We build assembly and packing cells, rent them out and maintain them ourselves, so every repair and idle hour is ours to pay for.
The next cell needs a four-axis SCARA robot arm, without its control cabinet, at about 500 a year.

1. Carry 10 kg, gripper included, at 800 mm reach, with 180 mm of vertical stroke. Turn the tool 300° either way.
2. Reach every point from 400 to 800 mm from the shoulder axis, from straight ahead to 115° on either side. The tool face must come down to 115 mm above the stand.
3. Move the tool at 6.5 m/s at full reach with both arms turning, and from rest to 3.5 m/s in 0.25 s with full load. Lift at 1 m/s; turn the tool at 1,600°/s.
4. Return to a point within ±0.05 mm.
5. Run from our 220 V cabinet, which has servo drives for 2,550 W of motors in all. Its cable ends in a hood with four M5 screws on 134 x 86 mm, over contacts to EN 175301-801, sizes 16B and 24B.
6. Bolt to our stand: four M12 on 260 x 340 mm, on a free plate of 350 x 440 mm.
7. Weigh no more than 85 kg, the limit of our lifting table.
8. Be protected to IP40, in a dry factory hall.
9. Hold the load when power is cut. Know its position afterwards without a homing run, also through routine upkeep.
10. Bring four 6 mm air lines (0.5 to 0.7 MPa) and six signal wires from the base to the outer arm for the gripper.
11. Take our grippers: four M6 on a 43 mm circle.
12. Let our fitters change motors, leads and wearing parts with hand tools. A robot taken off its stand must go back to its place without new teaching.
13. Cost no more than EUR 4,800 per arm. Processes and suppliers are open.

**Design reasoning**

**What 10 kg at 800 mm asks of the joints**

The load alone has 10 x 0.8² = 6.4 kg m² about the shoulder. With the arms I estimate 16 kg m². Reaching 3.5 m/s in 0.25 s is 14 m/s², or 17.5 rad/s² at 0.8 m, so the shoulder needs 16 x 17.5 = 280 N m. The elbow needs about 125 N m. Stretched out, arms and load tilt the shoulder with about 250 N m. The lift holds load, shaft and fittings: 11.1 kg x 9.81 = 109 N.

An error of 0.05 mm at 800 mm is only 13 seconds of arc, so both arm joints get stiff reducers and no belts.

**Where the drives and leads go**

| Choice | Taken | Alternative | Why it loses |
|---|---|---|---|
| Lift and roll | One shaft, both screw and spline, in two turning nuts | Screw beside a splined shaft | Needs a carriage and a second guide over the whole stroke |
| Their motors | 180 and 187 mm ahead of the elbow, with belts | Beside the shaft | 3.7 kg moved from 0.53 to 0.8 m adds 1.3 kg m² at the shoulder |
| Elbow motor | On the elbow's axis | In the base, with belts | Saves only 2.9 x 0.35² = 0.36 kg m², and adds belts to change |
| Leads | Outside conduit | Through hollow joints | The input gears fill the joints' centres, and a new lead would mean opening both |
| Base and arms | Aluminium castings | Milled from solid | The base alone starts as a 380 x 310 x 290 block of 92 kg, which the price can't bear |

The arms are 350 and 450 mm long. The shoulder motor stands inside the base under its reducer, which keeps the foot to 310 x 380 mm.

**Shoulder and elbow**

The cabinet's 2,550 W is shared as 1,000, 750, 400 and 400 W.

- Shoulder: 3.18 N m x 57 x 0.8 = 145 N m rated and 435 N m peak, at 300°/s.
- Elbow: 2.39 x 41 x 0.8 = 78 N m rated and 235 N m peak. At 3,000 rpm it turns at 439°/s; its top speed of 473.5°/s needs 3,236 rpm, above the motor's rated speed. A 400 W motor would peak at 125 N m, with nothing in reserve.

Both reducers are cycloidal, and their own bearings carry the arms. Pilots centre them; dowels in radial slots only clock them.

Six M14 screws at 130 N m hold the inner arm to the shoulder's output. Each pulls 130 / (0.2 x 0.014) = 46 kN, and at a friction of 0.12 they hold more than three times the peak torque. Under a bare 21 mm head on a 15.5 mm hole that force is 294 MPa, too much for cast A356, so a 5 mm steel ring spreads it. The elbow has six M10 screws and a ring of its own.

The controller stops the arms at ±130° and ±140°; polyurethane-faced stops stand 2.5° beyond. The elbow's stop post sees 235 N m / 0.133 m = 1.8 kN from a stalled motor, so it has a 24 mm steel core, 36 mm deep in the arm.

**One shaft that lifts and turns**

The lift motor drives the screw nut through 40:44 teeth. With 25 mm of lead, 3,000 rpm gives 25 x 40/44 x 50 = 1,136 mm/s; a lead of 20 would give only 909. Rated thrust is 1.27 x 1.1 x 2π / 0.025 x 0.9, or about 315 N, against the 109 N load.

The roll motor drives the spline nut through 24:72 and 25:80 teeth, a ratio of 9.6, which gives 1,875°/s and 10.9 N m. At the motor's full peak of 32.9 N m the second belt would pull 32.9 / 0.0637 = 517 N; the controller limits the roll to 21.8 N m, which pulls 342 N. A 9 mm belt is good for 290 N, so this one is 15 mm wide, good for 535 N.

The load puts 109 x 25 / 2π = 430 N mm on both nuts and could wind the shaft down through either, so both motors have brakes. When the tool turns, the lift motor must follow to keep the height. Buffers on the nuts catch the shaft 3 mm beyond each end of the stroke.

**Leads across two moving joints**

Motor leads, air tubes and signal wires run in a 42 mm conduit that arches from base to outer arm. Each fitting turns in a ball bearing, so the conduit bends but isn't twisted. Behind each swivel the leads take the turn in a slack loop of 60 mm radius. The base's loop is about 0.33 m long and must take up to 126°, with the shoulder at 130° and the elbow bent 86° the same way. That is 380° of twist per metre if none goes into the conduit, on a harness rated for 360°. The controller must bar such poses or the loop must grow to 0.4 m, and the harness must be tested in twist. The gripper's four air unions and six-pole socket are on a plate on top of the outer arm.

**Pieces and how they are made**

| Pieces | Material | Process |
|---|---|---|
| Base, inner arm, outer arm | A356 | Gravity die cast, milled, painted |
| Two covers, nose cone | ABS | Injection moulded |
| Pulleys, motor adapters, nut housing, bearing block | 6061-T6 | Turned; pulley teeth milled |
| Countershaft, tool flange, collar, swivel sleeves | C45 | Turned |
| Elbow stop's core | 42CrMo4 | Turned |
| Clamp rings | C45 | Laser-cut |
| Brackets, legs, motor plates, rims, small covers | DC01, S235, 5052 or 304 | Laser-cut, some bent |
| Rear panel; user plate | 6061-T6 | Laser-cut and milled; milled |
| Bumpers and buffers | TPU | Milled or turned |
| Battery board | FR4 | Etched, components placed |

At 500 a year a steel die pays for itself, and a sand core makes the base's hollow. The castings need 0.6° of draft outside, 2° on steel cores and 2 mm of stock on machined faces. Iron is ruled out by weight: every 10 kg of casting would become about 27 kg, and the arm would pass 85 kg.

The covers carry brass sleeves under their fixed screws, so that the plastic isn't squeezed. Motors, reducers, screw-spline, belts, bearings and connectors are bought. The two arm motors share one adapter design, the two small motors one plate, and both swivels one sleeve.

**Building it and repairing it**

The shoulder reducer goes into the base from above and its motor from below. The inner arm is bolted on through its clamp ring. The outer arm is built on the bench, with nuts, belts and motors, and bolted into the elbow. Leads go through the conduit plug first, and the covers close last.

Slots in the small motors' plates and in the bearing block set the belts' tension. With a belt off, the brakes can't hold the load, so the shaft must first be let down onto the buffer at the bottom of its stroke. The first roll belt lies under the arm's floor and can't pass the large wheel's rim, so that wheel unscrews from below. Two back-up cells behind a side hatch keep the encoders counting; each has its own fuse and diode, so one can be changed while the other holds.

**Check against the brief**

| Need | Verdict |
|---|---|
| 1 Load, reach, stroke, turn | Met in geometry: 800 mm, 180 mm, ±360° (±300° asked). Reducers' tilt rating: to be tested |
| 2 Work area | Met: the controller lets the tool in to 350 mm (400 asked), the shoulder turns ±130° (±115°), and the tool face comes down to 101 mm (115) |
| 3 Speeds | Met: 5.24 x 0.8 + 7.66 x 0.45 = 7.6 m/s (6.5 asked); lift 1.13 m/s (1); turn 1,875°/s (1,600) |
| 3 Acceleration | To be tested: estimated 280 of 435 N m and 125 of 235 N m |
| 4 ±0.05 mm | To be tested |
| 5 Cabinet | Met: 220 V, 2,550 W, both contact sizes and the hood's threads |
| 6 Stand | Met: four M12 holes on 260 x 340 mm, and 310 x 391 mm over the rear air unions, on a plate of 350 x 440 mm |
| 7 Mass | Met: 73 kg of 85 kg |
| 8 IP40 | Missed: the shaft's way through the front cover is open. It needs a cap, whose height must be worked out with the gripper's lines in it: the shaft's end rises up to 117 mm above the cover, and the lines bend and twist over it. The belt cover has no holes, through which fingers could reach the pulleys: the roll motor's end screw has a button head and clears the sheet by 1.25 mm, where a cap head would stand 1 mm into it. A gap of 1 mm would let a 1 mm wire in, so the nose cone has 0.5 mm round the buffer and 0.3 mm to the belt cover, or 0.9 and 0.95 mm with the screws at the end of their play. The parts' own tolerances come on top and must still be worked out, and the gaps narrowed if they pass 1 mm |
| 9 Power cut | Brakes and backed-up encoders provided; holding to be tested. Changing a cell keeps the position, but changing a belt loses the zero of lift or roll: they need setting marks like the arms', which the model lacks |
| 10 Air and signals | Met: four 6 mm lines with unions for 1 MPa (0.7 asked), and six poles |
| 11 Gripper | Met: four M6 on 43 mm |
| 12 Repairs | Motors, leads and belts: met, but for the shoulder motor the robot must first be lifted off its stand. Bearings of the countershaft and the swivels: they need a press, so the countershaft in its block and the swivels come as ready-pressed spares, which go in with hand tools. Reducers and screw-spline: met, as screws and clamps hold them. Return to place, by two 8 mm dowel holes in the foot, for which the stand needs pins: to be tested |
| 13 Price | Not shown: the arm must be costed from quotes against EUR 4,800; cast bodies, shared parts and laser-cut sheet serve it |

Weak spots that stay open:

- The shoulder motor comes out only with the robot off its stand. Its unbraked arms could swing out and tip it, so a screwed-on bracket must first lock them folded. Its threads, and a fold in which the robot stands by itself, must still be worked out.
- If any of the three belts breaks, the load winds the shaft down, as the brakes sit on the motors. Either the nuts need brakes of their own, or the buyer must say whether the cell keeps people from under the tool. At the motor's full peak the second roll belt would have only 3% in hand, so the controller limits the roll drive to twice its rated torque: 2 x 10.9 / 0.0637 = 342 N, of 535 N.
- The shoulder's pads cushion only a slow overrun; at speed the cast deck is the stop. The elbow's post at full speed is still to be tested. So is the deck, at ½ x 16 x 5.24² = 220 J, since an arm that breaks its stop could hit someone; if it cracks, deeper and taller pads must use the 15° that the shoulder has to spare.
- The outer arm's slack loop may rest on a motor's encoder cap and chafe. The cap needs a smooth guard, which isn't drawn, or the loop another place.

**An open cover and a tipping robot**

The model that follows has neither the shaft's cap nor the folding bracket yet. Both hold up its release, and so do the load that sinks when a belt breaks, the missing setting marks, the harness's twist, and the tests of the deck and the elbow's post.

design.py (build123d, millimetres) builds the pieces and their assembly, and ends with product, the parts list, where each made piece names the folder of its shop programs. Its other words: bodies: what moves as one, the first standing still; joins: how the copies of a body hold; joints: a tree, each at 0 in the pose drawn; holds_by: the pair that keeps a setting, or hand, or load; flexible: thin and springy; stops: copies that meet at the end of a range; couples: gears, screws, belts and cables; cables: drawn only; order: each copy with the way it comes from, and how far; show: about six seconds of the product at work; stands: false if it is held, hung or bolted down; mounted: what a wall, door or bench holds; slings: cloth or cord fast to two bodies; carries: the load of its use; yearly: how many are made in a year; spec: the ratings, loads, sizes and flows of such a product; drives: what moves each axis; tools: tool points with their payload; unit: two parts of one bought reducer or screw. Part 1 of 4:

FILE: design.py
"""Four-axis SCARA robot: 800 mm reach, 10 kg payload, 180 mm stroke.

The shoulder axis is z, and the stretched arm points along +y. Each link has its origin on its own axis, at its underside.
"""
import functools
import math
from collections import namedtuple

from build123d import *


# ---------------------------------------------------------------- sizes


def ring(count, circle, start=0.0, centre=(0, 0)):
    """Evenly spaced places on a bolt circle."""
    turns = [math.radians(start + 360 * k / count) for k in range(count)]
    return [(centre[0] + circle / 2 * math.cos(a), centre[1] + circle / 2 * math.sin(a)) for a in turns]


def corners(dx, dy, centre=(0, 0)):
    """The four corners of a rectangular hole pattern."""
    return [(centre[0] + i * dx / 2, centre[1] + j * dy / 2) for i, j in ((1, 1), (-1, 1), (-1, -1), (1, -1))]


def both_sides(*places):
    return [(side * x, y) for side in (1, -1) for x, y in places]


def lean(height, degrees):
    return height * math.tan(math.radians(degrees))


# Axes
INNER_LEN, OUTER_LEN = 350, 450
INNER_Z, OUTER_Z = 279, 362  # undersides of the arms above the floor
STROKE, TOOL_RAISED_Z, LOWERED = 180, 281, 67
OVERTRAVEL = 3  # between each end of the stroke and its buffer

# Shop standards
PITCH = {2.5: 0.45, 3: 0.5, 4: 0.7, 5: 0.8, 6: 1, 8: 1.25, 10: 1.5, 14: 2}
CLEAR = {2.5: 2.9, 3: 3.4, 4: 4.5, 5: 5.5, 6: 6.6, 8: 9, 10: 11, 14: 15.5}
FIT, LEAD_IN = 0.04, 0.5  # a spigot's clearance; the chamfer at bores and spigots
DEEP = {"floor": 10, "shoulder case": 18, "elbow case": 12, "adapter": 13, "earth": 10, "flange": 10, "bracket": 8.5, "label": 6, "lid": 7, "post": 20,
        "underside": 10, "nut": 11, "leg": 10, "lift plate": 11, "housing": 12, "shaft end": 12, "plug": 10, "cover": 9}  # the blind threads, by what they hold
DRAFT = 0.6  # on the outer walls of castings and covers
CORE_DRAFT, WALL_DRAFT, SAND_DRAFT = 2, 1.5, 1  # on the dies' steel cores, on the walls that stand between them, and on the base's sand core
CORE_R, STOCK, CLAMPING_HOLE = 3, 2, 9  # in the castings' recesses; machining stock; the holes that hold them on the mill
LARGE_DOWEL, SMALL_DOWEL, REAMING = (8, 16), (5, 12), 0.2  # ISO 2338 pins that clock the piloted joints; what a drill leaves for the reamer
DOWEL_SLOT, DOWEL_PROUD = (0.03, 0.8), 6  # a reducer's dowel stands in a radial slot, so much wider and longer than itself
DOWEL_HOLE = 5.3  # in the motor adapters and the nut housing: their pilots centre them, and the dowel only turns them to their screws
LOCK_WASHER, LOCK_WASHER_T = {3: 5.5, 4: 7}, 0.5  # captive on the screws that clamp too little metal to stretch, as it is when pressed flat

# Base
FOOT_W, FOOT_L, FOOT_R, FOOT_T, FOOT_Y, FOOT_EDGE = 310, 380, 30, 25, -70, 2
PAD, PAD_H = 40, 5
FOOT_HOLE, FOOT_HOLES = 14.5, corners(260, 340, (0, FOOT_Y))  # M12 floor bolts
FOOT_DOWELS = corners(290, 316, (0, FOOT_Y))[::2]  # under two pads, so that a robot that was taken off its stand comes back to its place
BASE_R, BASE_REAR, BASE_TOP, BASE_EDGE, BASE_CORNER = 116, 255, 276, 10, 6
BASE_WALL, REAR_WALL, BASE_CEILING = 12, 16, 262
DECK_TOP, DECK_R, DECK_ANGLE, DECK_EDGE, CONDUIT_Y = 285, 46, 40, 2.5, -206
SEAT_Z, SEAT_D = 290, 195  # the ring that carries the shoulder reducer
SUMP_D, SUMP_Z, SUMP_WALL = 136, 263, 10  # the room for the reducer's tail
GREASE_Z, PLUG_THREAD, PLUG_HEAD, PLUG_HEAD_T, PLUG_SEAT, PLUG_SPOT = 230, (10, 1), 14, 3, 110.5, 18
BAR_W, BAR_Z, BASE_EARTH = 20, 219, (80, 0)  # cross bar with the grease way
PANEL_W, PANEL_H, PANEL_R, PANEL_T, PANEL_Z, PANEL_SEAT = 152, 170, 10, 6, 148, 248
PANEL_SCREWS, HOOD_HOLES, HOOD_SCREW = corners(112, 160), corners(134, 86), 5
PANEL_RECESS, PANEL_RECESS_DEPTH = (128, 86, 10), 3
PANEL_STEPS = [(34, 36), (34, 26.5), (43, 26.5), (43, 8), (34, 8), (34, 0), (47.5, 0), (47.5, -8.5), (57, -8.5), (57, -27), (47.5, -27), (47.5, -37)]
SIGNAL_INSERT, POWER_INSERT, INSERT_ROWS = (77.5, 17.5), (104, -17.5), 27  # screw spacing and height of sizes 16B and 24B, EN 175301-801
REAR_WINDOW, INSERT_BACK, INSERT_EAR = (140, 146, 10), 18, 3  # the inserts are screwed to the panel's back and stand in its cut-out
LUG_T, LUG_LEN, EARTH_WASHER = 1, 17, (5.3, 10, 0.6)  # the toothed washer bites through the paint
HATCH_W, HATCH_H, HATCH_R, HATCH_T, HATCH_AT, HATCH_SEAT = 122, 82, 6, 2.5, (-103, 114), 112.5
HATCH_SCREWS, HATCH_POSTS = corners(109, 69), corners(38, 48, (6, 0))
CELL_HOLDERS, HOLDER_PEGS, PEG_D = [(11, 9.5), (11, -9.5)], [(-2.75, -6), (-49.25, 6)], 2.65
HATCH_WINDOW, BOARD, BOARD_T, BOARD_PLUG, STANDOFF = (104, 64, 10), (94, 58, 5), 1.6, (40, 0), (4.2, 10)
LABEL_PLATE, LABEL_FLAT, LABEL_T, LABEL_AT, LABEL_SEAT, LABEL_SCREWS = (72, 64, 2), (85, 70, 2.5), 1.5, (-160, 114), 113.5, corners(65, 57)
AIR_XS, AIR_Z, AIR_THREAD, AIR_SEAT, AIR_SPOT = (0, 30, 60, 90), 39, (14, 1), 254, 21
FLANGE_D, FLANGE_T, FLANGE_SCREWS = 84, 4, ring(6, 70, 30)
BUMPER_L, BUMPER_W, BUMPER_H, BUMPER_Z, BUMPER_ALONG, BUMPER_PROUD, BUMPER_SCREWS = 36, 12, 17, 270, 56, 5, [(-10, 0), (10, 0)]
BUMPER_SEAT, BUMPER_COUNTERBORE, BUMPER_SLEEVE = 5, 6, (3.2, 4.5)  # the screws tighten on steel sleeves, their heads below the arm's underside
FLOOR_T, FLOOR_SCREWS = 1.5, both_sides((110, -195), (110, -40), (55, 95), (55, -246))
MARK_D, MARK_L, BASE_MARK_L, MARK_DEPTH = 2, 9, 14, 0.6  # zero marks across the two arm joints

# Inner arm
DRUM_R, DRUM_H, ELBOW_R, ELBOW_H, BEAM_H, BEAM_EDGE, DRUM_EDGE, BEAM_BLEND = 110, 97, 87.5, 80, 66, 15, 3, 3
ARM_WALL, ARM_ROOF, RIB, RIB_CROSS_Y = 9, 10, 6, 181.5
DRUM_ROOM, DRUM_DISH, ELBOW_ROOM, ELBOW_DISH, WEB_CAST, WEB_T, PILOT_DEPTH = 201, 184, 158, 148, 18, 12, 3
CLAMP_PLATE_T, CLAMP_PLATE_W = 5, 26  # steel rings that spread the output screws' force over the webs
LID_D, LID_SCREWS, DISC_D, DISC_SCREWS, LID_T = 205, ring(4, 195), 170, ring(4, 159, 45), 2.5
ARM_CLAMPING = both_sides((78, 0), (61, INNER_LEN))
POST_D, POST_LEN, POST_SINK, POST_COUNTERBORE = 30, 36, 1, 14
POST_CORE, POST_SOCKET, POST_BOSS = 24, 36, 44  # the post's steel core stands deep in a boss of the arm
POST_STEP, POST_TIP, POST_SEAT, POST_BARB, POST_GROOVE = 12, 20, 27, (25.2, 5), 4.7

# Outer arm
TAIL_R, NOSE_R, BAND_H, LIP_H = 89, 84, 51, 69
TRAY_WALL, POCKET_H, FLOOR_H, DECK_H = 11, 22, 31, 33
TRAY_CLAMPING = [(3, 118), (62, 188)] + both_sides((60, 348))
ELBOW_PLUG_H, ELBOW_PLUG_SEAT = 59, 84
COVER_H, COVER_T, COVER_EDGE, SLOPE_Y, SLOPE, SEAM_Y, SEAM_GAP = 237, 3, 12, 225, 15, 33, 0.4
COVER_SCREW_H, REAR_SCREW_Y, FRONT_SCREW_Y, COVER_SLOT_YS, COVER_SLOT = 59, 13, 56, (246, 436), 12
FRONT_ROOF_SCREWS, NOTCH, SHAFT_HOLE = both_sides((40, 52), (20, 148)), (19, 17), 48
REAR_ROOF_SCREWS = both_sides((40, 8))  # they hold the rear cover's top to the user plate
COVER_TOP_SCREWS = FRONT_ROOF_SCREWS + REAR_ROOF_SCREWS
SLEEVE_WALL, SLEEVE_GAP, LIP_SHORT = 3.5, 1, 1  # the front cover's sleeve round the shaft; the lip's play at the nose
BELT_COVER_T, BELT_COVER_Y, BELT_COVER_INSET = 1.5, (92, 420), 5
BELT_COVER_SCREWS, BELT_COVER_BUTTONS = both_sides((71, 101), (70, 370), (70, 387)), both_sides((73, 140), (71, 409))
CONE_FLANGE, CONE_FLANGE_T, CONE_TOP, CONE_TIP, CONE_H, CONE_T, CONE_SCREWS = 137, 2.5, 103, 82, 46, 2.5, ring(6, 127, 30)
# Covers and cone carry flanged brass sleeves, pressed in hot, so that their knurls melt into the ABS and their ends lie flush with its back.
# The screws tighten on them with captive lock washers, at 1 N m (M3: 0.5), which puts 83 MPa on the casting and 88 on the user plate
Sleeve = namedtuple("Sleeve", "bore d length flange")
COVER_SLEEVE, ROOF_SLEEVE, CONE_SLEEVE = Sleeve(4.8, 6.5, COVER_T, 9), Sleeve(3.6, 5, COVER_T, 7), Sleeve(4.8, 6.5, CONE_FLANGE_T, 9)
SLEEVE_FLANGE_T, SLEEVE_PRESS, SLEEVE_LEAD = 1, 0.1, 0.3  # a sleeve's hole is so much smaller than its shank, and has this lead-in
COVER_PAD, COVER_PAD_RAMP, COVER_SPOT, COVER_NIP = (12, 1), 3, 9.5, 0.02  # at a flank sleeve a pad lies on the lip, and the flange nips the wall in a spot face
SLIDE_SHOULDER, SLIDE_HEAD, SLIDE_THREAD, SLIDE_PLAY = (6, 3.4), (9, 2.2), 7, 0.4  # the front cover's slots slide on shoulder screws as it warms
GATE_RELIEF = (20, 0.6)  # in the covers' ledge under each gate, so that its vestige doesn't lift the rim
HORSESHOE, HORSESHOE_SWEEP, HOUSING_H, HOUSING_PILOT, HOUSING_RECESS = (64.5, 79.5), 216, 92, 135, 43  # the pilot is bored on down past the spline pulley
NOSE_GROOVE, WHEEL_ROOM = (95, 122, 13), 126  # round the spline nut's boss; round the countershaft's wheel
HOUSING_D, HOUSING_T, HOUSING_HUB, HOUSING_CIRCLE = 156, 10, 80, 145.5
HOUSING_SCREWS, HOUSING_DOWEL = ring(8, HOUSING_CIRCLE)[:5], ring(16, HOUSING_CIRCLE)[1]
LEG_X, LEG_Y, LEG_W, LEG_T, LEG_FOOT, LEG_HEAD, LEG_PITCH = 51, 80, 44, 4, 22, 20, 26
USER_T, USER_PAD_T, USER_PLATE, USER_PLATE_Y, USER_SUNK = 6, 5, (104, 160, 8), 75, 0.4  # the plate under the cover; its screws lie below its face
USER_PAD_W, USER_PAD_END, ELBOW_FITTING_Y, USER_AIR, USER_SOCKET = 70, 142, 32, both_sides((22, 109), (18, 130)), (0, 117)
SOCKET_THREAD, TRAY_EARTH = (12, 1), (-62, 44)

# Conduit, AD42.5 with M40 x 1.5 fittings
CONDUIT_D, CONDUIT_VALLEY, CONDUIT_WALL, CONDUIT_RIB, CONDUIT_CREST = 42, 37, 0.8, 14, 8
ARCH_R, ARCH_SWEEP = 375, 110
GLAND_THREAD, GLAND_TAIL, GLAND_BORE, GLAND_D, GLAND_H, GLAND_SLEEVE, GLAND_SOCKET = (40, 1.5), 13, 33, 52, 46, 39, 24
ELBOW_ANGLE, ELBOW_RISE, ELBOW_BEND, ELBOW_REACH, ELBOW_D, ELBOW_SLEEVE = 48, 3, 24, 46, 46, 28
# Each fitting is screwed into a sleeve that turns in a ball bearing, so that the arch swings freely between base and outer arm
SWIVEL_BEARING, SWIVEL_HOLE, SWIVEL_COLLAR, SWIVEL_TAIL, SWIVEL_NOTCH = (45, 58, 7), 53, (48.5, 4.5), 4, (6, 1.5)  # 6809; a face spanner holds the sleeve by its notches
SNAP_RING = (43.8, 48.4, 1.5)  # groove, outside and thickness of an SW 45
KEEPER, KEEPER_T, KEEPER_SCREWS = (94, 62), 2, both_sides((40, 0))  # under the outer arm's swivel bearing
BRACKET_W, BRACKET_H, BRACKET_T, BRACKET_TOE, BRACKET_SCREWS = 44, 186, 2.5, 6, [(2, -13), (2, 13)]  # at the far end of each slack loop; the harness is tied to it
BOOT_D, BOOT_BORE, BOOT_LEN, BOOT_LIP = 33.2, 31, 8, (37, 2)  # the split boot under each end of the conduit, which keeps the leads off the edge of the fitting's bore
BUNDLE_D, TIE, TIE_SLOT = 28, (4.8, 1.2), (2.5, 5.5)  # the leads side by side, and the cable tie round them
LEADS = {"roll power": 7, "elbow power": 7, "lift power": 7, "roll brake": 4, "earth": 3.5, "air 1": 6, "air 2": 6, "roll encoder": 5.5, "lift encoder": 5.5, "user": 5,
         "elbow encoder": 5.5, "air 4": 6, "air 3": 6, "lift brake": 4}  # what runs in the conduit, and its diameter
LAY = dict(zip(LEADS, ring(3, 8.2, 150) + ring(11, 22, 90)))  # across the arch and toward its inside
# A slack loop behind each swivel takes its turn: over 0.3 m in the base and 0.5 m in the outer arm, under 360 degrees a metre even if none goes into the conduit
LOOP_R, LOOP_SHIFT = 60, 2  # on the bundle's middle, which is 8 diameters or more for every lead; in the angled fitting it lies so far off the swivel's axis
BASE_LOOP, BASE_TIE, ARM_LOOP, ARM_TIE = (0, -84, 210), (-45, -156), (-62, 368, 215), (56, 305)  # each loop's far corner, and where its bracket stands
TIE_HEIGHTS = (165, 125)  # from the bracket's seat, in the base and in the outer arm
LEAST_BEND, LEAD_BEND = 18.5, 3.05  # where the leads lie still: bend radius in the base, and in diameters
# Beyond the ties: the y at which each lead leaves the bundle, the corners of its way, and the y (under the user plate, the z) at which it turns into its end
BASE_RUNS = {"roll power": (-178, -210), "elbow power": (-175, -212), "lift power": (-178, -211), "roll brake": (-175, -214), "earth": (-180, -215), "air 1": (-197, -222),
             "air 2": (-201, -221), "roll encoder": (-169, -214), "lift encoder": (-169, -214), "user": (-170, -208), "elbow encoder": (-172, -212), "air 4": (-172, -223),
             "air 3": (-172, -224), "lift brake": (-181, -213)}
ARM_RUNS = {"roll power": (636, 599), "elbow power": (641, (50, 624, 518), (0, 564, 514), 417), "lift power": (641, 612), "roll brake": (645, 590),
            "earth": (650, (47, 630, 504), (-1, 559, 506), (-8, 466, 503), (-68, 368, 416), 362), "air 1": (621, (53, 603, 530), (8, 571, 603), 605), "air 2": (626, (-18, 547, 615), (-43, 487, 608), 600),
            "roll encoder": (640, (44, 606, 550), 601), "lift encoder": (639, 602), "user": (642, (-1, 568, 611), 609), "elbow encoder": (649, (51, 623, 525), (-6, 555, 525), 418),
            "air 4": (643, (2, 603, 553), (-6, 522, 544), 566), "air 3": (646, (19, 610, 529), (-4, 551, 595), 607), "lift brake": (629, 606)}
TERMINALS = {"roll power": (-14, 6), "elbow power": (0, 6), "lift power": (8, -4), "roll brake": (-14, -6), "earth": (-18, -10), "lift brake": (-4, -6),
             "roll encoder": (-16, 0), "lift encoder": (-8, 0), "user": (0, 0), "elbow encoder": (8, 0)}  # from the middle of their inserts
# The shoulder motor's two leads and the base's earth have service loops, so that the rear panel comes out with them connected; the earth has the most slack
POWER_LOOP, ENCODER_LOOP, EARTH_LOOP = (-90, -160, 42), (-92, -170, 208), (-205, -115)  # the y of each loop's two bends, and the z of its far side

# Servo motors, in the usual 80 and 60 mm frames
Motor = namedtuple("Motor", "frame pilot circle screw flange shaft shaft_len key body brake")
SHOULDER_MOTOR = Motor(80, 70, 90, 6, 8, 19, 35, (6, 22), 122, 0)
ELBOW_MOTOR = SHOULDER_MOTOR._replace(body=102)
ROLL_MOTOR = LIFT_MOTOR = Motor(60, 50, 70, 5, 7, 14, 30, (5, 18), 88, 36)  # both have a brake: a load could wind the shaft down through either nut
ENCODER_LEN, SHAFT_SHOULDER, SOCKET_H, PLUG_NOSE, PLUG_LEN = 28, 5, 7, (11, 6), 16
KEY_SEAT, KEY_PLAY = {5: (3, 2.3), 6: (3.5, 2.8)}, 0.01  # depth in shaft and hub, and the hub's JS9 width, DIN 6885

# Cycloidal reducers, sizes 40E and 20E; z runs from the case's seat toward the output
Reducer = namedtuple("Reducer", "ratio flange pilot flange_t circle screw carrier length height out_circle out_screw crank")
SHOULDER_GEAR = Reducer(57, 190, 160, 24, 175, 8, 135, 76, 52, 96, 14, 31)
ELBOW_GEAR = Reducer(41, 145, 124, 20, 135, 6, 105, 65, 53, 74, 10, 24)
OUT_DOWEL_ANGLE, OUT_THREAD = 36, 19
CASE_SCREWS, SPIGOT_LEN, OUT_ANGLES = 16, 12, (60, 90, 120, 240, 270, 300)
PINION_D, ECCENTRIC, DISC_T, DISC_ZS, MAIN_BEARING_ZS, OUTPUT_SEAL_Z, CASE_RING_Z, INPUT_SCREW_Z = 18, 1, 9.5, (1, 11.5), (-10, 22), 34, -6, 43
WELL_DEPTH, WELL_D, WELL_BORE, WELL_LUG = 72, 100, 76, 18  # the grease chamber between reducer and motor
ADAPTER_D, ADAPTER_T, ADAPTER_SPIGOT, ADAPTER_BORE, ADAPTER_RING_Z, ADAPTER_SCREWS, ADAPTER_DOWEL = 120, 14, 10, 40, 18.5, corners(92, 50), (43.5, 0)
SEAT_DEPTH, SEAT_LEAD, MOTOR_RECESS, REBATE_PLAY = 13, 1, 3.5, 0.5
SEAL, LIP_GRIP, CORD, GROOVE = (32, 47, 7), 0.7, 2, (2.7, 1.5)  # shaft seal DIN 3760 and its lip's undersize; O-ring cord, its groove's width and depth
BONDED = (6.7, 10, 1)  # the bonded seal under the screw that holds an input gear

# Belt drives, HTD 5M
BELT_PITCH, PITCH_LINE, BELT_BACK = 5, 0.57, 1.5
GAP_DEPTH, GAP_ROOT, GAP_FLANK, GAP_TIP = 2.2, 1.6, 6, 0.48  # a pulley's gap: depth, root radius, flank angle and tip radius
TOOTH_LEN, PINION_NECK = 15, 1  # the longest tooth that one set-up mills; the wide belt's play under the pinion's upper rim
Stage = namedtuple("Stage", "length width small large height")
ROLL_FIRST, ROLL_SECOND, LIFT_STAGE = Stage(540, 9, 24, 72, 14), Stage(540, 15, 25, 80, 62), Stage(740, 9, 40, 44, 79.5)
ROLL_MOTOR_X, LIFT_MOTOR_X = -42, 36
RIM_T, RIM_OVER, LOWER_RIM_OVER, END_SCREW, END_WASHER, KEYED_HUB = 1.5, 7, 5, 5, (5.3, 20, 3), 28  # the shafts stand upright, so every pulley has a rim under its belt
WHEEL_WEB, WHEEL_DISH, WHEEL_PILOT, WHEEL_SCREWS = 4, 99, 16, ring(4, 36, 45)
PLATE_W, PLATE_L, PLATE_T, PLATE_PILOT, PLATE_SCREWS, TRAVEL = 62, 122, 6, 50.3, corners(22, 98), 5
COUNTER_BEARING, COUNTER_RING, COUNTER_LOWER, SHAFT_SPACER, BEARING_SPACER = (20, 47, 14), 28.6, 19, (20, 28, 2), (37, 47, 2)  # two 6204, with DIN 988 rings between them
COUNTER_FLANGE, COUNTER_SHOULDER, PINION_SEAT, PINION_PRESS, COUNTER_KEY, COUNTER_KEY_Z = (46, 5), 26, 19, 0.02, (6, 18), 59.5
BLOCK_D, BLOCK_SPAN, BLOCK_SHOULDER, BLOCK_FLANGE, BLOCK_FLANGE_T, BLOCK_SCREWS = 56, (17, 52.5), 41, 92, 7, corners(72, 20)
CIRCLIP = (49.5, 1.75)  # groove and thickness, DIN 472 for a 47 bore
MOTOR_OPENING, BLOCK_OPENING = 50, 60

# Ball screw spline, 25 with 25 lead, of the compact series whose nuts have 56 mm rings
SHAFT_D, SHAFT_BORE, SHAFT_LEN, LEAD = 25, 18, 414, 25  # the length takes in the overtravel
SPLINE_TRACKS = ring(3, SHAFT_D + 0.6, 30)
NUT_D, NUT_FLANGE, NUT_FLANGE_T, NUT_SCREWS, NUT_INNER, NUT_PULLEY_SCREWS = 56, 72, 7, ring(6, 64), 43, ring(4, 36, 45)
Nut = namedtuple("Nut", "seat ring face length")
NUT_RACE, NUT_ROW, NUT_LIP = 50, 7, 2  # each nut turns in two rows of angular-contact balls
SPLINE_NUT, SCREW_NUT = Nut(12, 25, 32, 67), Nut(113, 21, 26, 55)
NUT_RECESS, NUT_HUB, NUT_PILOT, PULLEY_BORE = 76, 50, 2, 27
TOOL_D, TOOL_T, TOOL_HUB, TOOL_H, TOOL_SEAT, TOOL_BORE = 55, 11, 40, 30, 9, 18
TOOL_HOLES, TOOL_SCREW, TOOL_DOWEL, DOWEL_D = ring(4, 43, 45), 6, (-21.5, 0), 5  # four M6 on a 43 circle
TOOL_RELIEF, TOOL_SLIT, CLAMP_X, CLAMP_SEAT, CLAMP_BORE = 7, (16.5, 1.5, 2.5), 16.5, 4, 7.5
SET_SCREW, SET_LEN, SET_TIP = 5, 8, 1.25  # ISO 4027 M5 x 8; its cone seats without play in a countersink of the shaft
COLLAR_D, COLLAR_T, COLLAR_SLIT = 44, 12, 1.5
BUFFER_D, BUFFER_BORE, BUFFER_GRIP, BUFFER_RECESS = 58, 41.7, 8, 44

# ---------------------------------------------------------------- places worked out from the sizes


def pitch_radius(teeth):
    return teeth * BELT_PITCH / (2 * math.pi)


def pulley_d(teeth):
    return 2 * (pitch_radius(teeth) - PITCH_LINE)


def face_width(stage):
    return min(stage.width + 2, TOOTH_LEN)


def centres(stage):
    """The centre distance at which the belt is taut."""
    small, large, span = pitch_radius(stage.small), pitch_radius(stage.large), stage.length / 3
    for _ in range(8):
        slant = math.asin((large - small) / span)
        span = (stage.length - math.pi * (large + small) - 2 * slant * (large - small)) / (2 * math.cos(slant))
    return span


def motor_face(stage):
    """Height of the flange of the motor that drives a stage."""
    return stage.height - face_width(stage) / 2 + 0.5 + ROLL_MOTOR.shaft_len


def output_holes(gear):
    return [ring(1, gear.out_circle, a)[0] for a in OUT_ANGLES]


def case_holes(gear):
    return ring(CASE_SCREWS, gear.circle, 180 / CASE_SCREWS)


def output_dowel(gear):
    return ring(1, gear.out_circle, OUT_DOWEL_ANGLE)[0]


def case_dowel(gear):
    return gear.circle / 2, 0


def screw_seal(gear):
    """Bore of the O-ring round an output screw."""
    return gear.out_screw + 2


def shifted(places, centre):
    return [(centre[0] + x, centre[1] + y) for x, y in places]


def flank(y, inset=0.0, length=OUTER_LEN):
    """A place on the outer arm's +x flank, inset from its foot line, and the angle of its normal."""
    angle = math.asin((TAIL_R - NOSE_R) / length)
    return (TAIL_R - inset - y * math.sin(angle)) / math.cos(angle), y, math.degrees(angle)


def on_lip(side, y):
    """A frame on either side of the lip at the cover screws' height, z pointing square out of its face and y up."""
    x, y, angle = flank(y, LIP_INSET, OUTER_LEN - LIP_SHORT) if y > FRONT_SCREW_Y else (LIP_FLAT, y, 0)
    return Pos(side * x, y, COVER_SCREW_H) * Rot(0, 0, 90 - side * (90 - angle)) * Rot(0, 90, 0) * Rot(0, 0, 90)


NOSE = (0, OUTER_LEN)
COUNTER = (0, OUTER_LEN - centres(ROLL_SECOND))
ROLL_AT = (ROLL_MOTOR_X, COUNTER[1] - math.sqrt(centres(ROLL_FIRST) ** 2 - ROLL_MOTOR_X**2))
LIFT_AT = (LIFT_MOTOR_X, OUTER_LEN - math.sqrt(centres(LIFT_STAGE) ** 2 - LIFT_MOTOR_X**2))
LIFT_POST_H = motor_face(LIFT_STAGE) - PLATE_T
COVER_INSET = lean(BAND_H + STOCK, DRAFT)
LIP_INSET = COVER_INSET + COVER_T + lean(LIP_H - BAND_H, DRAFT) + 0.1
LIP_FLAT = flank(FRONT_SCREW_Y + COVER_PAD[0] / 2, LIP_INSET)[0]  # half the lip's width under the covers' pads
SLOT_DEPTH = DOWEL_PROUD + 0.5
USER_H = BAND_H + COVER_H - COVER_T  # the face that the covers' roof lies on
LEG_H = USER_H - USER_T - DECK_H
LEG_FOOT_SCREWS = both_sides(*[(LEG_X + LEG_FOOT - 7, LEG_Y + k * LEG_PITCH / 2) for k in (-1, 1)])
LEG_HEAD_SCREWS = both_sides(*[(LEG_X + LEG_T - LEG_HEAD + 7, LEG_Y + k * LEG_PITCH / 2) for k in (-1, 1)])
SHOULDER_FACE = SEAT_Z + SHOULDER_GEAR.height - INNER_Z  # the carriers' faces in the inner arm
ELBOW_FACE = OUTER_Z - ELBOW_GEAR.height - INNER_Z
TOOL_Z = TOOL_RAISED_Z - LOWERED
SPLINE_END = SPLINE_NUT.seat + SPLINE_NUT.face - SPLINE_NUT.length
SCREW_END = SCREW_NUT.seat - SCREW_NUT.face + SCREW_NUT.length
LOWER_BUFFER_T = OUTER_Z + SPLINE_END - TOOL_RAISED_Z - TOOL_H
UPPER_BUFFER_T = TOOL_RAISED_Z - STROKE + TOOL_SEAT + SHAFT_LEN - COLLAR_T - OVERTRAVEL - OUTER_Z - SCREW_END
PINION_TOP = ROLL_SECOND.height + face_width(ROLL_SECOND) / 2 + PINION_NECK
WHEEL_FOOT = ROLL_FIRST.height - face_width(ROLL_FIRST) / 2 - RIM_T
COUNTER_UPPER = COUNTER_LOWER + COUNTER_BEARING[2] + SHAFT_SPACER[2]
MOTOR_PULLEY_LEN = ROLL_MOTOR.shaft_len + 0.5 - SHAFT_SHOULDER
CLAMP_Z = (TOOL_SLIT[0] + TOOL_SLIT[1] + TOOL_H) / 2
SET_CONE = (SET_SCREW - SET_TIP) / 2

FLIP = Rot(0, 180, 0)
INNER, OUTER = Pos(0, 0, INNER_Z), Pos(0, INNER_LEN, OUTER_Z)
QUILL = OUTER * Pos(*NOSE)
TOOL = Pos(0, INNER_LEN + OUTER_LEN, TOOL_Z)
SHOULDER, ELBOW = Pos(0, 0, SEAT_Z), OUTER * Rot(180, 0, 0)  # at the reducers' seats
MOTOR_SEAT = Pos(0, 0, -WELL_DEPTH - ADAPTER_T)
ROLL, LIFT = (OUTER * Pos(*at, motor_face(stage)) * Rot(180, 0, 0) for at, stage in ((ROLL_AT, ROLL_FIRST), (LIFT_AT, LIFT_STAGE)))  # their plugs face the harness's tie
PANEL = Pos(0, -PANEL_SEAT, PANEL_Z) * Rot(90, 0, 0)  # on the seats in the base's walls, z pointing out
HATCH = Pos(HATCH_SEAT, *HATCH_AT) * Rot(0, 90, 0) * Rot(0, 0, 90)
LABEL = Pos(-LABEL_SEAT, *LABEL_AT) * Rot(0, -90, 0) * Rot(0, 0, -90)
BASE_PLUG = Pos(-PLUG_SEAT, 0, GREASE_Z) * Rot(0, -90, 0)
ELBOW_PLUG = Pos(0, -ELBOW_PLUG_SEAT, ELBOW_PLUG_H) * Rot(90, 0, 0)
AIR_PORTS = [Pos(x, -AIR_SEAT, AIR_Z) * Rot(90, 0, 0) for x in AIR_XS]
BUMPERS = [Pos(0, CONDUIT_Y, BUMPER_Z) * Rot(0, 0, -side * DECK_ANGLE) * Pos(side * BUMPER_ALONG, DECK_R + BUMPER_PROUD - BUMPER_W / 2) for side in (1, -1)]
SWIVELS = [Pos(0, CONDUIT_Y, DECK_TOP), OUTER * Pos(0, ELBOW_FITTING_Y, USER_H - USER_T + SWIVEL_BEARING[2])]  # on top of their bearings
BASE_GLAND, ARM_GLAND = (place * Pos(0, 0, SWIVEL_COLLAR[1]) for place in SWIVELS)
KEEPER_SEAT = OUTER * Pos(0, ELBOW_FITTING_Y, USER_H - USER_T) * FLIP
BRACKETS = [Pos(*BASE_TIE, BASE_CEILING) * FLIP, OUTER * Pos(*ARM_TIE, FLOOR_H)]
TIES = [place * Pos(0, 0, height) * Rot(90, 0, 0) * Rot(0, 0, -90) for place, height in zip(BRACKETS, TIE_HEIGHTS)]
BASE_BRACKET_HOLES = [BRACKETS[0] * Pos(x, y) for x, y in BRACKET_SCREWS]
ELBOW_MOUTH = Pos(0, -ELBOW_BEND, ELBOW_RISE) * Rot(ELBOW_ANGLE, 0, 0) * Pos(0, ELBOW_BEND, ELBOW_REACH)
BOOTS = [BASE_GLAND * Pos(0, 0, GLAND_H - GLAND_SOCKET), ARM_GLAND * ELBOW_MOUTH * Pos(0, 0, -GLAND_SOCKET)]  # on the floors of the fittings' sockets
COVER_SCREWS = [on_lip(side, y) for y in (REAR_SCREW_Y, FRONT_SCREW_Y, *COVER_SLOT_YS) for side in (1, -1)]
COVER_SEATS, SLIDE_SEATS = ([OUTER * place for place in places] for places in (COVER_SCREWS[:4], COVER_SCREWS[4:]))
RIM = Pos(0, 0, -BAND_H)  # from the outer arm's frame to the covers'
ROOF_SEATS, CONE_SEATS = [OUTER * Pos(x, y, USER_H) for x, y in COVER_TOP_SCREWS], [QUILL * Pos(x, y) * FLIP for x, y in CONE_SCREWS]
FRONT_GATE, REAR_GATE = (end * Pos(r - COVER_INSET - COVER_T, 0) for end, r in ((Pos(*NOSE) * Rot(0, 0, 90), NOSE_R), (Pos(), TAIL_R)))  # on the inner edge of the covers' rim, x pointing out
GATE_RELIEFS = [tuple((gate * Pos(GATE_RELIEF[0] / 2, 0)).position)[:2] for gate in (FRONT_GATE, REAR_GATE)]
SHOULDER_MARK = (DRUM_R + MARK_D / 2 - MARK_DEPTH, 0)
ELBOW_MARK = (ELBOW_R - lean(ELBOW_H, DRAFT) + MARK_D / 2 - MARK_DEPTH, INNER_LEN)
TRAY_MARK = (TAIL_R + MARK_D / 2 - MARK_DEPTH, 0)
BASE_MARK = Pos(DRUM_R - MARK_DEPTH, 0, BASE_TOP - BASE_EDGE / 2) * Rot(0, 90, 0)  # over the rounded edge, right under the drum's
FLANGE_POINT, COLLAR_POINT = (Pos(0, SHAFT_D / 2, z) * Rot(-90, 0, 0) for z in (CLAMP_Z, COLLAR_T / 2))  # on the shaft's skin, z pointing out
BOARD_HOLES = [(-x, y) for x, y in HATCH_POSTS]
FLOOR_THREADS = shifted(PLATE_SCREWS, ROLL_AT) + shifted(BLOCK_SCREWS, COUNTER)
CIRCLIP_Z = COUNTER_UPPER + COUNTER_BEARING[2]
INNER_ARM_ENDS = [  # at each carrier's face, z toward the lid
    (Pos(0, 0, SHOULDER_FACE), SHOULDER_GEAR, LID_D, LID_SCREWS, DRUM_H - SHOULDER_FACE),
    (Pos(0, INNER_LEN, ELBOW_FACE) * Rot(180, 0, 0), ELBOW_GEAR, DISC_D, DISC_SCREWS, ELBOW_FACE)]
ARM_MOTORS = [SHOULDER * MOTOR_SEAT, ELBOW * MOTOR_SEAT]
ADAPTER_RING = WELL_BORE - 2 * GROOVE[1]
POST = INNER * Pos(0, RIB_CROSS_Y, BEAM_H - POST_SINK)
BATTERY_BOARD = HATCH * Pos(0, 0, HATCH_T - STANDOFF[1]) * FLIP
EARTH_SEATS = [Pos(*BASE_EARTH, BAR_Z) * Rot(0, 0, 90) * FLIP, OUTER * Pos(*TRAY_EARTH, FLOOR_H) * Rot(0, 0, -90)]
EARTH_LUGS = [seat * Pos(0, 0, EARTH_WASHER[2]) for seat in EARTH_SEATS]
INSERT_SEAT = PANEL * Pos(0, 0, -INSERT_EAR)
INSERT_HOLES = [hole for spacing, z in (SIGNAL_INSERT, POWER_INSERT) for hole in corners(spacing, INSERT_ROWS, (0, z))]
BUMPER_HOLES = [place * Pos(x, y) for place in BUMPERS for x, y in BUMPER_SCREWS]
WEBS = [INNER * end[0] * Pos(0, 0, WEB_T) for end in INNER_ARM_ENDS]  # the flats under the two lids
REDUCERS = [(SHOULDER, SHOULDER_GEAR), (ELBOW, ELBOW_GEAR)]
SHOULDER_HOLES, ELBOW_HOLES = ([seat * Pos(x, y, gear.height) for x, y in output_holes(gear)] for seat, gear in REDUCERS)  # on the carriers' faces
CASE_DOWELS = [seat * Pos(*case_dowel(gear), -DOWEL_PROUD) for seat, gear in REDUCERS]
LARGE_DOWELS = [seat * Pos(*output_dowel(gear), gear.height + DOWEL_PROUD - LARGE_DOWEL[1]) for seat, gear in REDUCERS]
SMALL_DOWELS = [place * Pos(0, 0, -SMALL_DOWEL[1] / 2) for place in [seat * Pos(*ADAPTER_DOWEL, ADAPTER_T) for seat in ARM_MOTORS] + [QUILL * Pos(*HOUSING_DOWEL, HOUSING_H)]] + CASE_DOWELS
INPUT_HEADS = [seat * Pos(0, 0, INPUT_SCREW_Z) for seat in ARM_MOTORS]
SLEEVE_FOOT = SCREW_END + UPPER_BUFFER_T + SLEEVE_GAP - BAND_H
USER_PORTS = [OUTER * Pos(x, y, USER_H - USER_T) * FLIP for x, y in USER_AIR]
USER_OUTLET = OUTER * Pos(*USER_SOCKET, USER_H - USER_T) * FLIP
COUNTERSHAFT = OUTER * Pos(*COUNTER)
SPLINE_SEAT, SCREW_SEAT = QUILL * Pos(0, 0, SPLINE_NUT.seat), QUILL * Pos(0, 0, SCREW_NUT.seat) * FLIP
SPLINE_FACE, SCREW_FACE = SPLINE_SEAT * Pos(0, 0, SPLINE_NUT.face), SCREW_SEAT * Pos(0, 0, SCREW_NUT.face)
COLLAR = TOOL * Pos(0, 0, TOOL_SEAT + SHAFT_LEN - COLLAR_T)
PULLEY_END = Pos(0, 0, SHAFT_SHOULDER + MOTOR_PULLEY_LEN)
ON_SHAFT = PULLEY_END * Rot(180, 0, 0)
RIMS = [ROLL * PULLEY_END, COUNTERSHAFT * Pos(0, 0, PINION_TOP), LIFT * PULLEY_END]
SLOT_WASHERS = [OUTER * Pos(x, y, z) for places, z in ((shifted(PLATE_SCREWS, ROLL_AT), DECK_H + PLATE_T), (shifted(PLATE_SCREWS, LIFT_AT), LIFT_POST_H + PLATE_T),
                                                       (shifted(BLOCK_SCREWS, COUNTER), DECK_H + BLOCK_FLANGE_T)) for x, y in places]

# ---------------------------------------------------------------- features and sketches

CUT = Mode.SUBTRACT


def half_section(profile):
    """Half the section of a round piece, from (diameter, z) corners."""
    with BuildSketch(Plane.XZ) as section:
        with BuildLine():
            Polyline([(d / 2, z) for d, z in profile], close=True)
        make_face()
    return section.sketch


class Turned(BasePartObject):
    """A round feature about z, from (diameter, z) corners."""

    def __init__(self, profile, mode=Mode.ADD):
        super().__init__(Solid.revolve(half_section(profile).face(), 360, Axis.Z), mode=mode)


class Round(Turned):
    """A boss or hole from z0 to z1; with draft it narrows toward z1."""

    def __init__(self, d, z0, z1, mode=Mode.ADD, draft=0.0):
        super().__init__([(0, z0), (d, z0), (d - 2 * lean(abs(z1 - z0), draft), z1), (0, z1)], mode)


class Cored(BasePartObject):
    """A cast recess from z0 to z1, with its draft and a radius round its floor."""

    def __init__(self, d, z0, z1, draft=CORE_DRAFT):
        core = Solid.revolve(half_section([(0, z0), (d, z0), (d - 2 * lean(abs(z1 - z0), draft), z1), (0, z1)]).face(), 360, Axis.Z)
        super().__init__(core.fillet(CORE_R, core.edges().filter_by(GeomType.CIRCLE).sort_by(SortBy.RADIUS)[:1]), mode=CUT)


class Bore(Turned):
    """A seat with its lead-in, sunk from z = 0."""

    def __init__(self, d, depth, lead=LEAD_IN, mode=CUT):
        super().__init__([(0, 0), (d + 2 * lead, 0), (d, -lead), (d, -depth), (0, -depth)], mode)


def drill_depth(d, depth):
    return depth + 3 * PITCH[d]


class Tapped(Turned):
    """A blind thread sunk from z = 0, with its tap drill's hole and point."""

    def __init__(self, d, depth):
        core, end = d - PITCH[d], drill_depth(d, depth)
        super().__init__([(0, 0), (d, 0), (d, -depth), (core, -depth), (core, -end), (0, -end - lean(core / 2, 31))], CUT)


class Reamed(Turned):
    """A blind dowel hole sunk from z = 0; its drill goes deeper than its reamer."""

    def __init__(self, d, depth, deeper=1):
        core, end = d - REAMING, depth + deeper
        super().__init__([(0, 0), (d, 0), (d, -depth), (core, -depth), (core, -end), (0, -end - lean(core / 2, 31))], CUT)


class SleeveHole(Bore):
    """The moulded hole for a sleeve, sunk from under its flange."""

    def __init__(self, sleeve, mode=CUT):
        super().__init__(sleeve.d - SLEEVE_PRESS, sleeve.length + 1, SLEEVE_LEAD, mode)


def sink_d(d):
    return round(2.24 * d + 0.1, 1)


class Countersunk(Turned):
    """A clearance hole for an ISO 10642 screw, sunk from z = 0; the head lies flush, or so much deeper."""

    def __init__(self, d, depth, deeper=0.0):
        mouth = sink_d(d) + 2 * deeper
        super().__init__([(0, 0), (mouth, 0), (CLEAR[d], (CLEAR[d] - mouth) / 2), (CLEAR[d], -depth), (0, -depth)], CUT)


class Prism(BasePartObject):
    """A sketch raised from z0 to z1; with draft it narrows toward z1."""

    def __init__(self, sketch, z0, z1, mode=Mode.ADD, draft=0.0):
        solids = [Solid.extrude(face, (0, 0, abs(z1 - z0))) for face in sketch.faces()]
        if draft:
            solids = [solid.draft(solid.faces().filter_by(Plane.XY, reverse=True), Plane.XY, draft) for solid in solids]
        if z1 < z0:
            solids = [solid.mirror(Plane.XY) for solid in solids]
        super().__init__(Compound([solid.moved(Pos(0, 0, z0)) for solid in solids]), mode=mode)


def at(places, z=0.0):
    return Locations(*[(x, y, z) for x, y in places])


def from_below(places, z=0.0):
    return Locations(*[Pos(x, y, z) * FLIP for x, y in places])


def rounded(w, h, r, centre=(0, 0)):
    with BuildSketch() as sketch:
        with Locations(centre):
            RectangleRounded(w, h, r)
    return sketch.sketch


def slot(length, width, centre=(0, 0), angle=0):
    with BuildSketch() as sketch:
        with Locations(centre):
            SlotOverall(length, width, rotation=angle)
    return sketch.sketch


def dowel_slot(d, place):
    """It points at the joint's axis: its flanks clock the reducer, and the pilot alone centres it."""
    return slot(d + DOWEL_SLOT[1], d + DOWEL_SLOT[0], place, math.degrees(math.atan2(place[1], place[0])))


def hexagon(across):
    with BuildSketch() as sketch:
        RegularPolygon(across / 2, 6, major_radius=False, rotation=30)
    return sketch.sketch


def hull(r0, r1, length):
    """Two round ends on the y axis, joined by their tangents."""
    sin = (r0 - r1) / length
    cos = math.sqrt(1 - sin**2)
    with BuildSketch() as sketch:
        with BuildLine():
            tail = ThreePointArc((-r0 * cos, r0 * sin), (0, -r0), (r0 * cos, r0 * sin))
            nose = ThreePointArc((r1 * cos, length + r1 * sin), (0, length + r1), (-r1 * cos, length + r1 * sin))
            Line(tail @ 1, nose @ 0)
            Line(nose @ 1, tail @ 0)
        make_face()
    return sketch.sketch


def d_shape(r, rear, corner):
    """Round at the front, square at the rear."""
    with BuildSketch() as sketch:
        with BuildLine():
            Polyline((-r, 0), (-r, -rear), (r, -rear), (r, 0))
            ThreePointArc((r, 0), (0, r), (-r, 0))
        make_face()
        fillet(sketch.vertices().group_by(Axis.Y)[0], corner)
    return sketch.sketch


def top_edges(part):
    return part.faces().sort_by(Axis.Z)[-1].outer_wire().edges()

def well_plan():
    """The grease chamber's wall with the four lugs of the motor adapter."""
    with BuildSketch() as sketch:
        Circle(WELL_D / 2)
        with Locations(*ADAPTER_SCREWS):
            Circle(WELL_LUG / 2)
        fillet([v for v in sketch.vertices() if abs(math.hypot(v.X, v.Y) - WELL_D / 2) < 0.01], 4)
    return sketch.sketch


# ---------------------------------------------------------------- base


def deck_plan():
    """The raised rear deck: a wedge with a round tip about the conduit."""
    tip = ring(1, 2 * DECK_R, 90 - DECK_ANGLE, (0, CONDUIT_Y))[0]
    wing = (BASE_R + 10, tip[1] - lean(BASE_R + 10 - tip[0], DECK_ANGLE))
    with BuildSketch() as sketch:
        with BuildLine():
            ThreePointArc(tip, (0, CONDUIT_Y + DECK_R), (-tip[0], tip[1]))
            Polyline((-tip[0], tip[1]), (-wing[0], wing[1]), (-wing[0], -BASE_REAR - 10), (wing[0], -BASE_REAR - 10), wing, tip)
        make_face()
    return sketch.sketch


def pad_plan(grown=0.0):
    """The four corner pads under the foot."""
    with BuildSketch() as sketch:
        add(rounded(FOOT_W, FOOT_L, FOOT_R, (0, FOOT_Y)))
        with Locations((0, FOOT_Y)):
            Rectangle(FOOT_W - 2 * (PAD + grown), 2 * FOOT_L, mode=CUT)
            Rectangle(2 * FOOT_W, FOOT_L - 2 * (PAD + grown), mode=CUT)
    return sketch.sketch


def around(w, h, r, play=REBATE_PLAY):
    """The rebate for a rounded plate."""
    return rounded(w + 2 * play, h + 2 * play, r + play)


def rear_openings():
    """What a side core forms in the rear wall: the panel's rebate, the window, and the air unions' seats."""
    with BuildPart() as openings:
        with Locations(PANEL):
            Prism(around(PANEL_W, PANEL_H, PANEL_R, 1), 10, 0, draft=CORE_DRAFT)
            Prism(rounded(*REAR_WINDOW), 0, -REAR_WALL, draft=CORE_DRAFT)
        with Locations(*AIR_PORTS):
            Round(AIR_SPOT, 2, 0, draft=10)
    return openings.part


def base_room():
    """What the sand core forms, before the grease chamber and its bar hang in it."""
    with BuildPart() as room:
        Prism(d_shape(BASE_R - BASE_WALL, BASE_REAR - REAR_WALL, 14), 0, BASE_CEILING, draft=SAND_DRAFT)
        fillet(top_edges(room), 5)
    return room.part


@functools.cache
def base_casting():
    """The base as it leaves the die, with stock on the faces that are machined."""
    outline = d_shape(BASE_R, BASE_REAR, BASE_CORNER)
    with BuildPart() as deck:
        Prism(outline, FOOT_T, DECK_TOP, draft=DRAFT)
        Prism(deck_plan(), BASE_CEILING, DECK_TOP + STOCK, Mode.INTERSECT, DRAFT)
        fillet(top_edges(deck), DECK_EDGE)
        extrude(deck.faces().sort_by(Axis.Z)[-1], STOCK)
    with BuildPart() as body:
        Prism(d_shape(BASE_R, 2 * BASE_REAR, 20), FOOT_T, BASE_TOP, draft=DRAFT)
        fillet(top_edges(body), BASE_EDGE)
        split(bisect_by=Plane.XZ.offset(BASE_REAR - 12), keep=Keep.BOTTOM)
    with BuildPart() as casting:
        Prism(rounded(FOOT_W, FOOT_L, FOOT_R, (0, FOOT_Y)), PAD_H - STOCK, FOOT_T, draft=DRAFT)
        fillet(top_edges(casting), FOOT_EDGE)
        Prism(outline, FOOT_T, BASE_TOP - BASE_EDGE - 1, draft=DRAFT)
        flange_top = casting.faces().filter_by(Plane.XY).sort_by(Axis.Z)[1]
        fillet(flange_top.inner_wires()[0].edges(), 2.5)
        add(body)
        add(deck)
        fillet([edge for edge in casting.edges(Select.NEW) if edge.center().Z > BASE_TOP - BASE_EDGE and edge.center().Y > 20 - BASE_REAR], DECK_EDGE)
        Prism(pad_plan(STOCK), PAD_H - STOCK, -STOCK, draft=DRAFT)
        Round(SEAT_D, BASE_TOP, SEAT_Z + STOCK, draft=CORE_DRAFT)
        add(base_room(), mode=CUT)
        Round(SUMP_D + 2 * SUMP_WALL, BASE_CEILING, SUMP_Z - SUMP_WALL, draft=CORE_DRAFT)
        Prism(well_plan(), BASE_CEILING, SEAT_Z - WELL_DEPTH - STOCK, draft=SAND_DRAFT)
        Prism(rounded(2 * (BASE_R - BASE_WALL) + 6, BAR_W, 3), BASE_CEILING, BAR_Z, draft=WALL_DRAFT)
        Cored(SHOULDER_GEAR.pilot - 2 * STOCK, SEAT_Z + STOCK, SEAT_Z - SPIGOT_LEN - 4)
        Cored(SUMP_D, SEAT_Z - SPIGOT_LEN, SUMP_Z)
        Round(WELL_BORE - 2 * STOCK, SUMP_Z, SEAT_Z - WELL_DEPTH - STOCK, CUT, CORE_DRAFT)
        add(rear_openings(), mode=CUT)
    return casting.part


def make_base():
    with BuildPart() as base:
        add(base_casting())
        # Underside: four pads, the relief between them, bolt holes
        with Locations((0, FOOT_Y, 0)):
            Box(2 * FOOT_W, 2 * FOOT_L, 2 * STOCK, align=(Align.CENTER, Align.CENTER, Align.MAX), mode=CUT)
            Box(FOOT_W - 2 * PAD, 2 * FOOT_L, 2 * PAD_H, mode=CUT)
            Box(2 * FOOT_W, FOOT_L - 2 * PAD, 2 * PAD_H, mode=CUT)
        with at(FOOT_HOLES):
            Round(FOOT_HOLE, 0, FOOT_T + 3, CUT)
        with from_below(FLOOR_SCREWS, PAD_H):
            Tapped(4, DEEP["floor"])
        with from_below(FOOT_DOWELS):
            Reamed(LARGE_DOWEL[0], LARGE_DOWEL[1] / 2 + 1)
        # Shoulder: reducer seat, grease chamber, the motor adapter's face
        Round(SEAT_D + 2, SEAT_Z, SEAT_Z + STOCK, CUT)
        with Locations((0, 0, SEAT_Z)):
            Bore(SHOULDER_GEAR.pilot, SEAT_DEPTH, SEAT_LEAD)
            with Locations(*case_holes(SHOULDER_GEAR)):
                Round(SHOULDER_GEAR.screw, -DEEP["shoulder case"], 0, CUT)
                Round(SHOULDER_GEAR.screw - PITCH[SHOULDER_GEAR.screw], BASE_CEILING - 1 - SEAT_Z, 0, CUT)
            Prism(dowel_slot(SMALL_DOWEL[0], case_dowel(SHOULDER_GEAR)), -SLOT_DEPTH, 0, CUT)
        Round(ADAPTER_D + 4, SEAT_Z - WELL_DEPTH - STOCK, SEAT_Z - WELL_DEPTH, CUT)
        with from_below([(0, 0)], SEAT_Z - WELL_DEPTH):
            Bore(WELL_BORE, WELL_DEPTH, SEAT_LEAD)
        with from_below(ADAPTER_SCREWS, SEAT_Z - WELL_DEPTH):
            Tapped(6, DEEP["adapter"])
        with from_below([ADAPTER_DOWEL], SEAT_Z - WELL_DEPTH):
            Reamed(SMALL_DOWEL[0], SMALL_DOWEL[1] / 2, 0.1)
        with from_below([BASE_EARTH], BAR_Z):
            Tapped(5, DEEP["earth"])
        with Locations(BASE_PLUG):
            Round(PLUG_SPOT, 0, 10, CUT)
            Round(PLUG_THREAD[0], -DEEP["plug"], 0, CUT)
            Round(PLUG_THREAD[0] - PLUG_THREAD[1], -PLUG_SEAT, 0, CUT)
        # Deck: the swivel's seat, its flange and bracket, and the two bumpers
        Prism(rounded(FOOT_W, 4 * DECK_R, 1, (0, CONDUIT_Y)), DECK_TOP, DECK_TOP + STOCK, CUT)
        with Locations((0, CONDUIT_Y, DECK_TOP)):
            Round(SWIVEL_HOLE, BASE_CEILING - 6 - DECK_TOP, 0, CUT)
            Bore(*SWIVEL_BEARING[1:])
            with Locations(*FLANGE_SCREWS):
                Tapped(4, DEEP["flange"])
        with Locations(*BASE_BRACKET_HOLES):
            Tapped(4, DEEP["bracket"])
        with Locations(*BUMPERS):
            Prism(slot(BUMPER_L, BUMPER_W), 0, BUMPER_H, CUT)
            with Locations(*BUMPER_SCREWS):
                Round(3, BASE_CEILING - BUMPER_Z, 0, CUT)
        # Rear wall: the panel's screws and the air unions
        with Locations(PANEL), Locations(*PANEL_SCREWS):
            Round(4, -REAR_WALL, 0, CUT)
        with Locations(*AIR_PORTS):
            Round(AIR_THREAD[0], -REAR_WALL - 4, 0, CUT)
        # Side walls: hatch, zero mark, rating plate
        with Locations(HATCH):
            Prism(around(HATCH_W, HATCH_H, HATCH_R), 0, 5, CUT)
            Prism(rounded(*HATCH_WINDOW), -BASE_WALL - 1, 0, CUT)
            with Locations(*HATCH_SCREWS):
                Round(3, -BASE_WALL - 1, 0, CUT)
        with Locations(BASE_MARK):
            Prism(slot(BASE_MARK_L, MARK_D), 0, BASE_R - DRUM_R, CUT)
        with Locations(LABEL):
            Prism(rounded(*LABEL_FLAT), 0, 3, CUT)
            with Locations(*LABEL_SCREWS):
                Tapped(2.5, DEEP["label"])
    return base.part


def make_floor_cover():
    with BuildPart() as cover:
        with BuildSketch():
            add(d_shape(FOOT_W / 2 - PAD - 0.5, BASE_REAR - 3, 8))
            with Locations(*FLOOR_SCREWS):
                Circle(CLEAR[4] / 2, mode=CUT)
        extrude(amount=FLOOR_T)
    return cover.part


def panel_cutout():
    with BuildSketch() as sketch:
        with BuildLine():
            Polyline(PANEL_STEPS + [(-x, y) for x, y in reversed(PANEL_STEPS)], close=True)
        make_face()
        fillet(sketch.vertices(), 2)
    return sketch.sketch


def make_rear_panel():
    with BuildPart() as panel:
        extrude(rounded(PANEL_W, PANEL_H, PANEL_R), PANEL_T)
        Prism(rounded(*PANEL_RECESS), PANEL_T - PANEL_RECESS_DEPTH, PANEL_T, CUT)
        Prism(panel_cutout(), 0, PANEL_T, CUT)
        with at(PANEL_SCREWS, PANEL_T):
            Countersunk(4, PANEL_T)
        with at(HOOD_HOLES):  # for the hood of the controller's cable
            Round(HOOD_SCREW, 0, PANEL_T, CUT)
        with at(INSERT_HOLES):
            Round(3, 0, PANEL_T, CUT)
    return panel.part


def bent_strip(path, thickness, plane):
    """The section of a strip bent along its middle line, with an inside radius of one thickness."""
    with BuildSketch(plane) as section:
        with BuildLine():
            FilletPolyline(path, radius=1.5 * thickness)
        trace(line_width=thickness)
    return section.sketch


def make_hatch():
    """It lies flush; an M3 screw turned into one of its open standoffs draws it out."""
    with BuildPart() as hatch:
        extrude(rounded(HATCH_W, HATCH_H, HATCH_R), HATCH_T)
        with at(HATCH_SCREWS, HATCH_T):
            Countersunk(3, HATCH_T)
        with at(HATCH_POSTS):
            Round(STANDOFF[0], 0, HATCH_T, CUT)
    return hatch.part


def make_battery_board():
    with BuildPart() as board:
        with BuildSketch():
            RectangleRounded(*BOARD)
            with Locations(*BOARD_HOLES):
                Circle(3.2 / 2, mode=CUT)
            with Locations(*CELL_HOLDERS), Locations(*HOLDER_PEGS):
                Circle(PEG_D / 2, mode=CUT)
        extrude(amount=BOARD_T)
    return board.part


def make_rating_plate():
    with BuildPart() as plate:
        with BuildSketch():
            RectangleRounded(*LABEL_PLATE)
            with Locations(*LABEL_SCREWS):
                Circle(CLEAR[2.5] / 2, mode=CUT)
        extrude(amount=LABEL_T)
    return plate.part


def screwed_disc(d, thickness, screws, screw, hole=0.0):
    with BuildPart() as disc:
        with BuildSketch():
            Circle(d / 2)
            if hole:
                Circle(hole / 2, mode=CUT)
        extrude(amount=thickness)
        with at(screws, thickness):
            Countersunk(screw, thickness)
    return disc.part


def make_conduit_flange():
    """Keeps the base's swivel bearing in its seat."""
    return screwed_disc(FLANGE_D, FLANGE_T, FLANGE_SCREWS, 4, SWIVEL_HOLE)


def sleeve_profile():
    d, end = SWIVEL_BEARING[0] + 0.01, -SWIVEL_BEARING[2] - SWIVEL_TAIL
    return [*broken(d, end, 0, LEAD_IN)[:2], (d, 0), (SWIVEL_COLLAR[0], 0), *broken(SWIVEL_COLLAR[0], 0, SWIVEL_COLLAR[1])[2:]]


def snap_groove():
    return -SWIVEL_BEARING[2] - SNAP_RING[2] - 0.1, -SWIVEL_BEARING[2]


def make_swivel_sleeve():
    """Takes a conduit fitting's thread, and turns with the inner ring of a bearing; z = 0 under its collar."""
    outside = sleeve_profile()
    bottom, top = outside[0][1], outside[-1][1]
    with BuildPart() as sleeve:
        revolve(half_section([(GLAND_THREAD[0], bottom), *outside, (GLAND_THREAD[0], top)]), Axis.Z)
        add(make_ring(SNAP_RING[0], SNAP_RING[1], *snap_groove()), mode=CUT)
        with Locations((0, 0, bottom)):
            Box(SWIVEL_HOLE, SWIVEL_NOTCH[0], 2 * SWIVEL_NOTCH[1], mode=CUT)
    return sleeve.part


def make_bearing_keeper():
    """Keeps the outer arm's swivel bearing in the user plate."""
    with BuildPart() as keeper:
        with BuildSketch():
            SlotOverall(*KEEPER)
            Circle(SWIVEL_HOLE / 2, mode=CUT)
            with Locations(*KEEPER_SCREWS):
                Circle(CLEAR[4] / 2, mode=CUT)
        extrude(amount=KEEPER_T)
    return keeper.part


def tie_slots(shift=0.0):
    """A pair of slots at each tie's height, which lies along x."""
    with BuildSketch() as sketch:
        with Locations(*[(height + shift, 0) for height in TIE_HEIGHTS]), Locations(*both_sides(((BUNDLE_D + TIE[1]) / 2, 0))):
            RectangleRounded(*TIE_SLOT, 0.5)
    return sketch.sketch


def make_cable_bracket():
    """Holds the far end of a slack loop; base and outer arm share it. z = 0 is its seat, and the bundle runs along y over its origin."""
    mid, upright = BRACKET_T / 2, (BUNDLE_D + BRACKET_T) / 2
    with BuildPart() as bracket:
        extrude(bent_strip([(-BRACKET_TOE, mid), (upright, mid), (upright, BRACKET_H)], BRACKET_T, Plane.XZ), BRACKET_W / 2, both=True)
        with at(BRACKET_SCREWS):
            Round(CLEAR[4], 0, BRACKET_T, CUT)
        with Locations(Rot(0, -90, 0)):
            Prism(tie_slots(), 0, -BUNDLE_D, CUT)
    return bracket.part


def bumper_plan():
    return slot(BUMPER_L - 0.2, BUMPER_W - 0.2)
